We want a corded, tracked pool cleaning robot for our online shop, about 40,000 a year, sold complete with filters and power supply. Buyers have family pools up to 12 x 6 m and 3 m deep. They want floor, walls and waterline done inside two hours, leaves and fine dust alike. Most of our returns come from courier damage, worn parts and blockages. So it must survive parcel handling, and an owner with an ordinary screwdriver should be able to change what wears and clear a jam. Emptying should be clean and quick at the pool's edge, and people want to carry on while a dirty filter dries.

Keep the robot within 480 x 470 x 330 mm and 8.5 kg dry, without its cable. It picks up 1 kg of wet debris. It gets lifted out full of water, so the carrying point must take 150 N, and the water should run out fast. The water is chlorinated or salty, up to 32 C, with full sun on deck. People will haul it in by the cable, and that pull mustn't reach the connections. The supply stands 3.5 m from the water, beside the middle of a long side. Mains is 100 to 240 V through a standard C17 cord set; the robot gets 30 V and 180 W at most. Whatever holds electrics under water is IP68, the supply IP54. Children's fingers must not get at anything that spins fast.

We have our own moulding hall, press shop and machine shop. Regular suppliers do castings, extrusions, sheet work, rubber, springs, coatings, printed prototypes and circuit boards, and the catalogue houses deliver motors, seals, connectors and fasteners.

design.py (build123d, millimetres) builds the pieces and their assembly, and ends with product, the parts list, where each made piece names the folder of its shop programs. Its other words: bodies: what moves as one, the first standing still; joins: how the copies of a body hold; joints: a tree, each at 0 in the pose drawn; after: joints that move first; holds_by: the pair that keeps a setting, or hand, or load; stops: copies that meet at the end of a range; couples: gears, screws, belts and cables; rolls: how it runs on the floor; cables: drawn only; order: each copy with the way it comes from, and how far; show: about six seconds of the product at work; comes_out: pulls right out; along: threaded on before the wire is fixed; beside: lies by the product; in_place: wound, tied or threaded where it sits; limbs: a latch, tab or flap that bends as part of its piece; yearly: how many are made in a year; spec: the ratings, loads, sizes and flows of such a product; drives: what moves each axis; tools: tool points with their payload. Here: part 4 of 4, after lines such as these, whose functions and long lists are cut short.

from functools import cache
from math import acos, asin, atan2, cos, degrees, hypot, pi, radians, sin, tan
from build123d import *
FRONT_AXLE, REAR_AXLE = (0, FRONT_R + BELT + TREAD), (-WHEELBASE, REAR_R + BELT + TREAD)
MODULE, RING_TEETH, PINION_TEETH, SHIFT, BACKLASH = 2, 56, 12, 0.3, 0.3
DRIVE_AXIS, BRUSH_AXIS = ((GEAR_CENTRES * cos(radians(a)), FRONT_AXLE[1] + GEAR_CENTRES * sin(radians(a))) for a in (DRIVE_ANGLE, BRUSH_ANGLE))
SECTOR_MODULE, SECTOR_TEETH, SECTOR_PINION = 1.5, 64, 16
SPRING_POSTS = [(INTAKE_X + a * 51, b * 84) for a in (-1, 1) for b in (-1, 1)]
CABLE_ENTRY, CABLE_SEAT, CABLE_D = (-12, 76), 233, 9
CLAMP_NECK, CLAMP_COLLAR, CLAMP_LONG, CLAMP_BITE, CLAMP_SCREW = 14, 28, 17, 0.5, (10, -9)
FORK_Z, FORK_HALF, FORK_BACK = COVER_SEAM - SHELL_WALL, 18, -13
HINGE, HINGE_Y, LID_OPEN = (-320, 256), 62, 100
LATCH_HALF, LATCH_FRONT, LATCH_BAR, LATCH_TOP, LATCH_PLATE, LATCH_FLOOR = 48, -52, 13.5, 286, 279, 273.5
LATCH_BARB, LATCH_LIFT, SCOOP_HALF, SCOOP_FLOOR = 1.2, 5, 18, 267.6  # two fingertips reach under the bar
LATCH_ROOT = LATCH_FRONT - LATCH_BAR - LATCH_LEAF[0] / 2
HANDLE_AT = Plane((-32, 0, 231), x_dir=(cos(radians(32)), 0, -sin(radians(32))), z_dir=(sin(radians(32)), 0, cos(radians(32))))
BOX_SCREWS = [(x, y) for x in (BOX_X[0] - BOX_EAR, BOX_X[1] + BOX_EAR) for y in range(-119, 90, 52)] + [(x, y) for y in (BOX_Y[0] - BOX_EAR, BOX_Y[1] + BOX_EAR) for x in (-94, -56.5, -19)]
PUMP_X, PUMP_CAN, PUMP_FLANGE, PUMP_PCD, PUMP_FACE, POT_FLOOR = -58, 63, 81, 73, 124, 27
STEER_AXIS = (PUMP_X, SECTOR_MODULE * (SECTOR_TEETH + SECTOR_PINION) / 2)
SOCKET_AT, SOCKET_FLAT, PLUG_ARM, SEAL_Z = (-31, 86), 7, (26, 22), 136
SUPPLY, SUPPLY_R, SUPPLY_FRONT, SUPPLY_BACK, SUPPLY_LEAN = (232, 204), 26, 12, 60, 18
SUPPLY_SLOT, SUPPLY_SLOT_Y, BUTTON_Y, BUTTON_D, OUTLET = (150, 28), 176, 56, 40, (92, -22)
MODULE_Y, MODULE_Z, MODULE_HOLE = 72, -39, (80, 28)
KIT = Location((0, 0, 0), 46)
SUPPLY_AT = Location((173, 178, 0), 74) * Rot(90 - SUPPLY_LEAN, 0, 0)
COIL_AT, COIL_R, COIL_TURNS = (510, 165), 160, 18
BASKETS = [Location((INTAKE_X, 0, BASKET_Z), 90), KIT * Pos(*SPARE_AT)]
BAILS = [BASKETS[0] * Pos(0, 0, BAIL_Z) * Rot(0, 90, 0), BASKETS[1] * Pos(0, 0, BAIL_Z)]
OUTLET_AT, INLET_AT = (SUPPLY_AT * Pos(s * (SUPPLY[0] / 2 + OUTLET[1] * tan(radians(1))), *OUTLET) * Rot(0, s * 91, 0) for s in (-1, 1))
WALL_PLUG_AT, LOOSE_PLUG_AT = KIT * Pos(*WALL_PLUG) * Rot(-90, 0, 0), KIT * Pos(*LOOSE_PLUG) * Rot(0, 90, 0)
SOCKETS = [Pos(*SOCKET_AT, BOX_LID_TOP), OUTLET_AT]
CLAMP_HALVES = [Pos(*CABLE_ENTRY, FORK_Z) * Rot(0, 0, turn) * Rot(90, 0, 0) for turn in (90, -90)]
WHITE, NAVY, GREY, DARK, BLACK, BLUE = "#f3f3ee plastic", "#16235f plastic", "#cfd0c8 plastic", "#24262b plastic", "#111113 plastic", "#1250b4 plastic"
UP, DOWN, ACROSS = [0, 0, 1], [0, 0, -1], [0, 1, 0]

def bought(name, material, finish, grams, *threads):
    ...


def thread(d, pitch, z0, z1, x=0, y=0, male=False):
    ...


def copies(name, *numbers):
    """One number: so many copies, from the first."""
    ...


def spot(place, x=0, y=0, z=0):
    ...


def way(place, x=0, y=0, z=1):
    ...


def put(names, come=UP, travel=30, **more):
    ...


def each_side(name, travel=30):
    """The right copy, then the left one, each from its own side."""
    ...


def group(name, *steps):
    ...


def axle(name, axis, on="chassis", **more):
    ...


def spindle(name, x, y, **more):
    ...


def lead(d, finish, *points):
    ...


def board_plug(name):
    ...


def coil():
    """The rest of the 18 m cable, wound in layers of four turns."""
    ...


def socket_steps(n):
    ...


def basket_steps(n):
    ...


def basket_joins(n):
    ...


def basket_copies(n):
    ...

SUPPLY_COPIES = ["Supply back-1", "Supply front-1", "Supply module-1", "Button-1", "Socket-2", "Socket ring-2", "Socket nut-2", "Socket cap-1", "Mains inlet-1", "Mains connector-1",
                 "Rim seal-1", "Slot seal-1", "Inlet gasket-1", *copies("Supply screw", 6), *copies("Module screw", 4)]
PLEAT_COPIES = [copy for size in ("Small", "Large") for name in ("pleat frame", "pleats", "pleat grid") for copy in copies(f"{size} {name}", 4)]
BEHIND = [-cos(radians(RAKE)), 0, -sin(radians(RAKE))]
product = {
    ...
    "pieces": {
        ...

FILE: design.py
        "Hinge pin": bought("grooved pin with round head ISO 8746 4 x 20, A4", "stainless steel 316", "stainless steel", 2),  # its ridges, 4.25 across, bite into the lugs; drawn plain
        "Drive seal": bought("twin-lip shaft seal 10 x 19 x 7, NBR, stainless spring", "rubber NBR", "black rubber", 3),
        "Pump seal": bought("twin-lip shaft seal 8 x 19 x 7, NBR, stainless spring", "rubber NBR", "black rubber", 3),
        "Diverter seal": bought("twin-lip shaft seal 6 x 16 x 5, NBR, stainless spring", "rubber NBR", "black rubber", 2),
        "Box ring": bought("O-ring 220 x 3, EPDM", "rubber EPDM", "black rubber", 6),
        "Mount ring": bought("O-ring 49 x 3, EPDM", "rubber EPDM", "black rubber", 1.3),
        "Rim seal": bought("silicone sponge cord 2 mm, ring of 815 mm", "foam", GREY, 0.8),
        "Slot seal": bought("silicone sponge cord 2 mm, ring of 345 mm", "foam", GREY, 0.3),
        "Inlet gasket": bought("closed-cell EPDM foam gasket for IEC 60320 inlet, 1.5 thick", "foam", BLACK, 0.1),
        "Socket ring": bought("O-ring 17 x 2, EPDM", "rubber EPDM", "black rubber", 0.1),
        "Screw ring": bought("O-ring 4 x 1, EPDM", "rubber EPDM", "black rubber", 0.02),
        "Desiccant": bought("silica gel sachet 10 g", "fabric", WHITE, 10),
        "Socket": bought("keyed panel socket M16 with flat, 3 poles, 50 V 10 A, IP68", "PA6", BLACK, 12, thread(16, 1.5, 0, -15, male=True), thread(14, 1, 3, 12, male=True)),
        "Socket nut": bought("lock nut M16 x 1.5", "PA6", BLACK, 3, thread(16, 1.5, 0, 8)),
        "Cable plug": bought("keyed angled cable plug, 3 poles, 50 V 10 A, IP68, potted", "PA6", BLACK, 16, thread(14, 1, 0, 9)),
        "Supply plug": bought("keyed cable plug with grip ring, 3 poles, 50 V 10 A, IP67", "PA6", BLACK, 35, thread(14, 1, 0, 9)),  # in use it takes the place of the cap
        "Socket cap": bought("screw cap with tether", "PA6", BLACK, 20, thread(14, 1, 0, 9)),
        "Supply module": bought("enclosed power supply 100-240 V to 30 V 6 A 180 W, class II, fused, with latching remote on/off", "aluminium", "aluminium", 620),
        "Button": bought("membrane push button 40 mm with LED ring, 24 V, self-adhesive", "PET", "#3a3f44 plastic", 3),
        "Mains inlet": bought("IEC 60320 C18 inlet with hood, snap-in, potted terminals, 250 V 10 A, IP54", "PA6", BLACK, 13),
        "Mains connector": bought("IEC 60320 C17 connector, 250 V 10 A", "PVC", BLACK, 25),
        "Mains plug": bought("CEE 7/17 plug, 250 V 16 A", "PVC", BLACK, 35),
        "Large pleats": bought("pleated polyester filter pack 203 x 167 x 9", "fabric", "#fbfbf8 plastic", 22),
        "Small pleats": bought("pleated polyester filter pack 89 x 167 x 9", "fabric", "#fbfbf8 plastic", 10),
    },
    "bodies": {
        "chassis": ["Chassis-1"],
        "drive": ["Gearmotor shaft-1", "Pinion-1", "Drive pinion screw-1"],
        "right wheel": ["Front wheel-1"],
        "left wheel": ["Front wheel-2"],
        "front brush": ["Roller tube-1", "Brush skin-1", "Brush drive adapter-1", "Brush idle adapter-1", "Brush pinion-1", "Brush pinion screw-1"],
        "rear roller": ["Roller tube-2", "Brush skin-2", *copies("Rear adapter", 2), *copies("Rear wheel", 2), *copies("Rear wheel screw", 2)],
        "impeller": ["Pump shaft-1", "Impeller-1", "Impeller screw-1"],
        "diverter": ["Diverter-1"],
        "diverter pinion": ["Diverter shaft-1", "Diverter pinion-1", "Diverter screw-1"],
        "lid": ["Lid-1", "Lid plate-1", "Latch-1", *copies("Float", 2), *copies("Lid plate screw", 4), *copies("Latch screw", 2)],
        "basket": basket_copies(1),
        "basket handle": ["Basket handle-1"],
        "spare handle": ["Basket handle-2"],
    },
    "joins": [  # the snaps and light press fits on the rollers only hold during assembly: once fitted, adapters and bushings lie between shoulders
        ["Intake skirt-1", "Chassis-1", "snap"], ["Drain flap-1", "Chassis-1", "snap"], ["Desiccant-1", "Motor box-1", "press"],
        ["Drive seal-1", "Motor box-1", "press"], ["Pinion bushing-1", "Motor box-1", "press"], ["Pump seal-1", "Pump mount-1", "press"], ["Mount ring-1", "Pump mount-1", "press"], ["Diverter seal-1", "Box cover-1", "press"],
        ["Brush bushing-1", "Right brush holder-1", "press"], ["Brush bushing-2", "Left brush holder-1", "press"],
        ["Brush drive adapter-1", "Roller tube-1", "snap"], ["Brush idle adapter-1", "Roller tube-1", "snap"],
        *([name, "Shell-1", "snap"] for name in ("Right grille-1", "Left grille-1")), ["Front insert-1", "Shell-1", "glue"], ["Eye window-1", "Shell-1", "glue"], ["Strain relief-1", "Impeller cover-1", "snap"],
        *(join for k in (1, 2) for join in (
            [f"Brush skin-{k}", f"Roller tube-{k}", "snap"], [f"Rear adapter-{k}", "Roller tube-2", "snap"], [f"Rear bushing-{k}", "Chassis-1", "snap"],
            [f"Outlet flap-{k}", "Manifold-1", "snap"], [f"Hinge pin-{k}", "Shell-1", "press"], [f"Float-{k}", "Lid plate-1", "press"],
            [f"Socket ring-{k}", f"Socket-{k}", "press"], *basket_joins(k),
            *([f"{size} {name}-{k}", f"{size} pleat frame-{k}", "glue"] for size in ("Large", "Small") for name in ("pleats", "pleat grid")), ["Large pleat frame-1", f"Small pleat frame-{k}", "rests"])),
        *([name, "Chassis-1", "press"] for name in copies("Basket spring", len(SPRING_POSTS))),
        ["Large pleat frame-2", "Large pleat frame-1", "rests"],
        *([f"{size} {name}-{k}", f"{size} pleat frame-{k}", "glue"] for k in (3, 4) for size in ("Large", "Small") for name in ("pleats", "pleat grid")),
        *(join for k in (3, 4) for join in ([f"Small pleat frame-{k}", "Large pleat frame-2", "rests"], ["Large pleat frame-3", f"Small pleat frame-{k}", "rests"])),
        ["Large pleat frame-4", "Large pleat frame-3", "rests"],
        ["Button-1", "Supply front-1", "glue"], ["Mains inlet-1", "Supply back-1", "snap"], ["Mains connector-1", "Mains inlet-1", "press"],
        ["Rim seal-1", "Supply front-1", "press"], ["Slot seal-1", "Supply front-1", "press"], ["Inlet gasket-1", "Mains inlet-1", "glue"],
    ],
    "joints": [
        axle("drive", DRIVE_AXIS), axle("right wheel", FRONT_AXLE), axle("left wheel", FRONT_AXLE), axle("front brush", BRUSH_AXIS), axle("rear roller", REAR_AXLE),
        spindle("impeller", PUMP_X, 0),  # anticlockwise from above: its blades lift the water, and their drag tightens its screw
        spindle("diverter", PUMP_X, 0, range=[-90, 90]), spindle("diverter pinion", *STEER_AXIS),
        axle("lid", HINGE, range=[0, LID_OPEN], after={"latch": LATCH_LIFT}) | {"axis": [0, -1, 0]},
        {"name": "basket", "type": "slide", "on": "chassis", "moves": "basket", "at": spot(BASKETS[0]), "axis": UP, "range": [0, 240], "comes_out": True, "holds_by": "hand", "after": {"latch": LATCH_LIFT, "lid": LID_OPEN}},
        {"name": "basket handle", "type": "hinge", "on": "basket", "moves": "basket handle", "at": spot(BAILS[0]), "axis": way(BASKETS[0], 0, -1, 0), "range": [0, 180], "holds_by": "hand", "after": {"latch": LATCH_LIFT, "lid": LID_OPEN}},
        {"name": "spare handle", "type": "hinge", "on": "chassis", "moves": "spare handle", "at": spot(BAILS[1]), "axis": way(BASKETS[1], 0, -1, 0), "range": [-90, 90], "holds_by": "posed"},
    ],
    "limbs": [{"name": "latch", "of": "Latch-1", "box": [[LATCH_ROOT, -60, 250], [-40, 60, 300]], "at": [LATCH_ROOT, 0, LATCH_PLATE + 1], "axis": [0, -1, 0], "range": [0, LATCH_LIFT]}],
    "stops": [
        {"joint": "lid", "at": 0, "between": ["Lid-1", "Shell-1"]}, {"joint": "lid", "at": LID_OPEN, "between": ["Lid-1", "Shell-1"]},
        {"joint": "basket", "at": 0, "between": ["Basket floor-1", "Basket spring-1"]},
        *({"joint": joint, "at": at, "between": [f"Basket handle-{n}", f"Basket frame-{n}"]} for n, joint, ends in ((1, "basket handle", (0, 180)), (2, "spare handle", (-90, 90))) for at in ends),
    ],
    "couples": [
        {"follows": "right wheel", "drive": "drive", "ratio": PINION_TEETH / RING_TEETH, "between": ["Front wheel-1", "Pinion-1"]},
        {"follows": "front brush", "drive": "right wheel", "ratio": RING_TEETH / PINION_TEETH, "between": ["Brush pinion-1", "Front wheel-1"]},
        {"follows": "rear roller", "drive": "right wheel", "between": ["Rear wheel-1", "Front wheel-1"], "belt": "Right track-1"},
        {"follows": "left wheel", "drive": "rear roller", "between": ["Front wheel-2", "Rear wheel-2"], "belt": "Left track-1"},
        {"follows": "diverter pinion", "drive": "diverter", "ratio": -SECTOR_TEETH / SECTOR_PINION, "between": ["Diverter pinion-1", "Diverter-1"]},
    ],
    "rolls": {"along": [1, 0, 0], "wheels": [["right wheel", "Front wheel-1"], ["left wheel", "Front wheel-2"], ["rear roller", "Rear wheel-1"]], "driven_by": "right wheel"},
    "drives": [
        {"joint": "drive", "by": ["Gearmotor-1", "Gearmotor shaft-1"], "rated": 1.5, "peak": 3, "speed": 135 * 6},
        {"joint": "impeller", "by": ["Pump motor-1", "Pump shaft-1"], "rated": 0.27, "peak": 0.6, "speed": 2800 * 6},
        {"joint": "diverter", "by": ["Diverter motor-1", "Diverter shaft-1"], "rated": 0.8, "peak": 2, "speed": 60},
    ],
    "tools": [{"on": "Basket floor-1", "at": spot(BASKETS[0], z=80), "payload_kg": 1}],
    # Mains 100-240 V: wall plug, cord, C18 inlet, fused supply module. The button latches the module on and off, which cuts every drive.
    # 30 V, 6 A rail: supply module, socket, 18 m floating cable of 1.5 mm2, socket of the motor box, board plug J1, fuse 6.3 A, suppressor diode, two polymer capacitors.
    # 5 V, 30 mA rail: regulator on the board, for the controller, the gyroscope, the Hall sensors and a thermistor, by which the controller stops the motors at 70 C.
    # Gearmotor, 24 V by PWM, 1.4 A, 2.9 A peak, with its Hall sensor: H-bridge with shunt, plug J2.
    # Pump motor, 24 V by PWM, 4 A, or 3.5 A while the gearmotor takes over 2 A, started on a ramp: MOSFET with shunt and freewheel diode, plug J3.
    # Diverter motor, 24 V by PWM, 0.15 A, with its Hall sensor: H-bridge, plug J4. It counts from an end stop.
    # The cable's third core is a signal line to the controller; a supply with one button leaves it idle.
    "cables": [
        # a slack loop lies between the plug and the clamp
        lead(CABLE_D, BLUE, (spot(SOCKETS[0], -PLUG_ARM[0], 0, 3 + PLUG_ARM[1]), (-1, 0, 0)), ((-90, 118, 160), ACROSS), ((-51, 150, 160), (1, 0, 0)), ((CABLE_ENTRY[0], 109, 160), (0, -1, 0)),
             ((*CABLE_ENTRY, FORK_Z - CLAMP_LONG), UP), ((*CABLE_ENTRY, CABLE_SEAT - 9), UP), ((*CABLE_ENTRY, CABLE_SEAT + 8), (-0.05, 0, 1)), ((-26, 66, 277), (-0.1, -0.45, 1)), ((-4, 45, 304), (1, -0.65, 0)),
             ((30, 34, 274), (0.4, 0, -1)), ((60, 45, 218), (1, 0.3, -0.7)), ((130, 70, 191), (1, 0.8, -0.1)), ((199, 179, 186), (0.5, 1, -0.1)), ((262, 290, 140), (0.1, 1, -0.8)),
             (spot(KIT, COIL_AT[0] - 110, COIL_AT[1] - 25, 25), way(KIT, 1, 0.2, -0.6)), *coil(), (spot(KIT, COIL_AT[0] + 130, COIL_AT[1] - 40, 17), way(KIT, 0, -1, 0)),
             (spot(LOOSE_PLUG_AT, z=62), way(LOOSE_PLUG_AT, z=-1))),
        # the three leads to the box's cover each have a loop, so that they can be plugged in with the cover lifted
        lead(4, "black rubber", (spot(SOCKETS[0], z=-15), DOWN), ((-44, 98, 104), (-1, 0.4, 0)), ((-72, 106, 106), (-1, 0, 0)), ((-85.5, 93, 106), (0, -1, 0)), ((-72, 80, 104), (1, 0, 0)),
             ((-46, 84, 100), (1, 0.15, -0.1)), (board_plug("supply")[0], DOWN)),
        lead(3.5, "black rubber", board_plug("drive"), ((-94, 30, 100), (-0.2, -1, 0)), ((-95, -12, 100), (0, -1, 0)), ((DRIVE_AXIS[0] - 18, -47, DRIVE_AXIS[1]), (1, 0, 0))),
        lead(3.5, "black rubber", board_plug("pump"), ((-20, 38, 108), (0.2, -1, 0)), ((-18, -10, 108), (0, -1, 0)), ((-18, -23, 95), DOWN), ((-18, -10, 82), ACROSS), ((-18, 16, 86), (0, 1, 0.2)),
             (spot(Pos(PUMP_X, 0) * Rot(0, 0, 68), PUMP_CAN / 2, 0, 92), (-0.95, -0.3, 0))),
        lead(2.5, "black rubber", board_plug("diverter"), ((-93, 70, 99), (-0.3, -1, 0.3)), ((-98.5, 40, 111), (0, -1, 0)), ((-89, 30.5, 111), (1, 0, 0)),
             (spot(Pos(*STEER_AXIS) * Rot(0, 0, 235), 14, 0, 111), (0.57, 0.82, 0))),
        lead(6, "black rubber", (spot(INLET_AT, z=50), way(INLET_AT)), (spot(WALL_PLUG_AT, z=48), way(WALL_PLUG_AT, z=-1))),
        lead(3, "black rubber", (spot(INLET_AT, z=-22), way(INLET_AT, z=-1)), (spot(SUPPLY_AT, 75, OUTLET[0], OUTLET[1]), way(SUPPLY_AT, -1, 0, 0))),
        lead(4, "black rubber", (spot(OUTLET_AT, z=-15), way(OUTLET_AT, z=-1)), (spot(SUPPLY_AT, -75, OUTLET[0], OUTLET[1]), way(SUPPLY_AT, 1, 0, 0))),
        lead(1, "black rubber", (spot(SUPPLY_AT, 0, BUTTON_Y + 12, SUPPLY_FRONT - 0.6), way(SUPPLY_AT, z=-1)), (spot(SUPPLY_AT, 0, BUTTON_Y + 12, MODULE_Z + 33), way(SUPPLY_AT, z=-1))),
    ],
    "order": [
        put("Chassis-1"), put("Intake skirt-1", DOWN), put("Drain flap-1", DOWN, 70), put(copies("Basket spring", len(SPRING_POSTS))), put("Ballast-1"), put(copies("Ballast screw", 2)),
        *(step for k, s in ((1, -1), (2, 1)) for step in (group(f"side valve {k}", put(f"Side plate-{k}"), put(f"Side flap-{k}", [0, -s, 0])), put(f"@side valve {k}", [0, s, 0], 40))),
        put(copies("Side plate screw", 2), [0, -1, 0]), put(copies("Side plate screw", 3, 4), ACROSS),

        group("pump mount", put("Pump mount-1"), put("Pump seal-1", DOWN), put("Mount ring-1")),
        group("box cover", put("Box cover-1"), put("@pump mount", DOWN, 40), put(["Pump motor-1", "Pump shaft-1"], DOWN, 70),  # heat-conducting paste lies between the motor's face and its mount
              put(copies("Pump screw", 4), DOWN, 100), put(["Diverter motor-1", "Diverter shaft-1"], DOWN, 50),
              put(copies("Diverter motor screw", 2), DOWN, 45), put("Diverter seal-1", UP, 60), *socket_steps(1), put("Socket nut-1", DOWN)),
        group("motor unit", put("Motor box-1"), put("Board-1", UP, 70), put(copies("Board screw", 4), UP, 70), put("Desiccant-1", UP, 70),
              {"put": ["Gearmotor-1", "Gearmotor shaft-1"], "path": [[0, 32, 0], [0, 0, 70]]}, put(copies("Screw ring", 4), [0, -1, 0]), put(copies("Gearmotor screw", 4), [0, -1, 0], 40), put("Drive seal-1", [0, -1, 0]),
              put("Pinion bushing-1", [0, -1, 0]), put("Box ring-1"), put("@box cover", UP, 110), put(copies("Box screw", len(BOX_SCREWS))), put("Impeller-1"), put("Impeller screw-1"), put("Diverter pinion-1"),
              put("Diverter screw-1")),
        {"put": ["@motor unit"], "path": [[0, 11, 0], [0, 0, 180]]}, put(copies("Foot screw", 3), UP, 120), put("Pinion-1", [0, -1, 0], 50), put("Drive pinion screw-1", [0, -1, 0], 45),
        group("right holder", put("Right brush holder-1"), put("Brush bushing-1", ACROSS)), group("left holder", put("Left brush holder-1"), put("Brush bushing-2", [0, -1, 0])),
        group("front brush", put("Roller tube-1"), put("Brush drive adapter-1", [0, -1, 0]), put("Brush idle adapter-1", ACROSS),
              put("@right holder", [0, -1, 0], 55), put("@left holder", ACROSS, 45)),
        put("@front brush", DOWN, 80), put(copies("Holder screw", 4), DOWN, 80), put("Brush pinion-1", [0, -1, 0], 50), put("Brush pinion screw-1", [0, -1, 0], 45),
        group("rear roller", put("Roller tube-2"), *each_side("Rear adapter"), *each_side("Rear bushing", 45)),
        put("@rear roller", BEHIND, 70), *each_side("Rear wheel", 35), *each_side("Rear wheel screw"),
        {"put": copies("Brush skin", 2), "in_place": "wound"},  # each mat is wrapped round its tube and buttoned in
        group("handle", put("Handle-1"), put("Grip-1", way(Location(HANDLE_AT), z=-1), 60), put(copies("Grip screw", 2), way(Location(HANDLE_AT), z=-1))),
        group("shell", put("Shell-1"), put("Right grille-1", [0, -1, 0]), put("Left grille-1", ACROSS), put(["Front insert-1", "Eye window-1"], [1, 0, 0]),
              put("@handle", way(Location(HANDLE_AT)), 60), put(copies("Handle screw", 2), way(Location(HANDLE_AT), z=-1))),
        put("@shell", UP, 190), put(copies("Shell screw", 4), DOWN, 170),
        # the strain relief is slid on to the cable before the plug is potted; the plug then passes the cover's hole, and the clamp is screwed on behind it
        {"put": ["Cable plug-1"], "path": [[0, 0, 40], [-50, -20, 0], [0, 0, 140]]},
        group("cable clamp", put("Cable clamp-1"), put("Cable clamp-2", way(CLAMP_HALVES[1])), *(put(f"Clamp screw-{k}", way(place)) for k, place in enumerate(CLAMP_HALVES, 1))),
        {"put": ["@cable clamp"], "path": [[-30, 0, 0], [-30, -10, 0], [0, 0, 120]]},
        # these three pass the shell's mouth, so two screws of the cover and four of the manifold lay the impeller bare
        {"put": ["Diverter-1"], "path": [[0, 0, 45], [-30, 0, 0], [0, 0, 110]]}, {"put": ["Duct floor-1"], "path": [[0, 0, 70], [-25, 0, 0], [0, 0, 60]]},
        group("manifold", put("Manifold-1"), put(copies("Outlet flap", 2), DOWN, 45)),
        {"put": ["@manifold"], "path": [[0, 0, 42], [-16, 0, 14], [0, 0, 60]]}, put(copies("Manifold screw", 4), UP, 110),
        {"put": ["Impeller cover-1"], "path": [[-4, 0, 8], [0, 0, 4], [-56, 0, 56], [0, 0, 60]]}, put(copies("Cover screw", 2)), {"put": ["Strain relief-1"], "path": [[0, 0, 10], [50, 0, 0]]},
        *each_side("Wheel bushing", 45), *each_side("Front wheel", 45), *each_side("Wheel disc"), *each_side("Disc screw"),
        {"put": ["Right track-1", "Left track-1"], "in_place": "wound"},  # each endless track is stretched over its wheels
        *each_side("Side panel", 60), put(copies("Panel screw", 2), [0, -1, 0], 40), put(copies("Panel screw", 3, 4), ACROSS, 40),
        *basket_steps(1), put("@basket 1", UP, 240),
        group("lid plate", put("Lid plate-1"), put(copies("Float", 2))),
        group("lid", put("Lid-1"), put("Latch-1", DOWN), put(copies("Latch screw", 2), DOWN), put("@lid plate", DOWN, 70), put(copies("Lid plate screw", 4), DOWN, 40)),
        put("@lid", UP, 90), *each_side("Hinge pin", 25),
        *basket_steps(2), put("@basket 2"),
        *(step for pair in ((1, 2), (3, 4)) for size in ("Small", "Large") for k in pair for step in (group(f"{size} pleats {k}", put(f"{size} pleat frame-{k}"), put(f"{size} pleats-{k}", DOWN), put(f"{size} pleat grid-{k}", DOWN)),
                                                                        put(f"@{size} pleats {k}"))),
        group("inlet", put("Mains inlet-1"), put("Inlet gasket-1", way(INLET_AT, z=-1))), group("supply front", put("Supply front-1"), put(["Rim seal-1", "Slot seal-1"], way(SUPPLY_AT, z=-1))),
        group("supply", put("Supply back-1"), *socket_steps(2), put("Socket nut-2", way(OUTLET_AT, z=-1), 16), put("@inlet", way(INLET_AT)), put("Supply module-1", way(SUPPLY_AT), 50),
              put(copies("Module screw", 4), way(SUPPLY_AT), 50), put("@supply front", way(SUPPLY_AT)), put(copies("Supply screw", 6), way(SUPPLY_AT, z=-1), 70), put("Button-1", way(SUPPLY_AT)),
              put("Socket cap-1", way(OUTLET_AT)), put("Mains connector-1", way(INLET_AT))),
        put("@supply", [1, 0, 0], 100), put(["Mains plug-1", "Supply plug-1"]),
    ],
    "beside": [*basket_copies(2), "Basket handle-2", *PLEAT_COPIES, *SUPPLY_COPIES, "Mains plug-1", "Supply plug-1"],
    "show": [
        {"move": {"drive": -1080, "impeller": 2520}, "seconds": 1.6, "steady": True},
        {"move": {"diverter": 90, "impeller": 3600}, "seconds": 0.7, "steady": True},
        {"move": {"drive": 0, "diverter": -90, "impeller": 6120}, "seconds": 1.6, "steady": True},
        {"move": {"diverter": 0, "latch": LATCH_LIFT}, "seconds": 0.4},
        {"move": {"lid": LID_OPEN}, "seconds": 0.9},
        {"move": {"basket handle": 90}, "seconds": 0.5},
        {"move": {"basket": 200}, "seconds": 1},
    ],
    "spec": {"grams": 7500, "volts": 30, "watts": 180, "ip": 68, "loads": [{"on": "Handle-1", "newtons": 150, "way": UP}]},
}
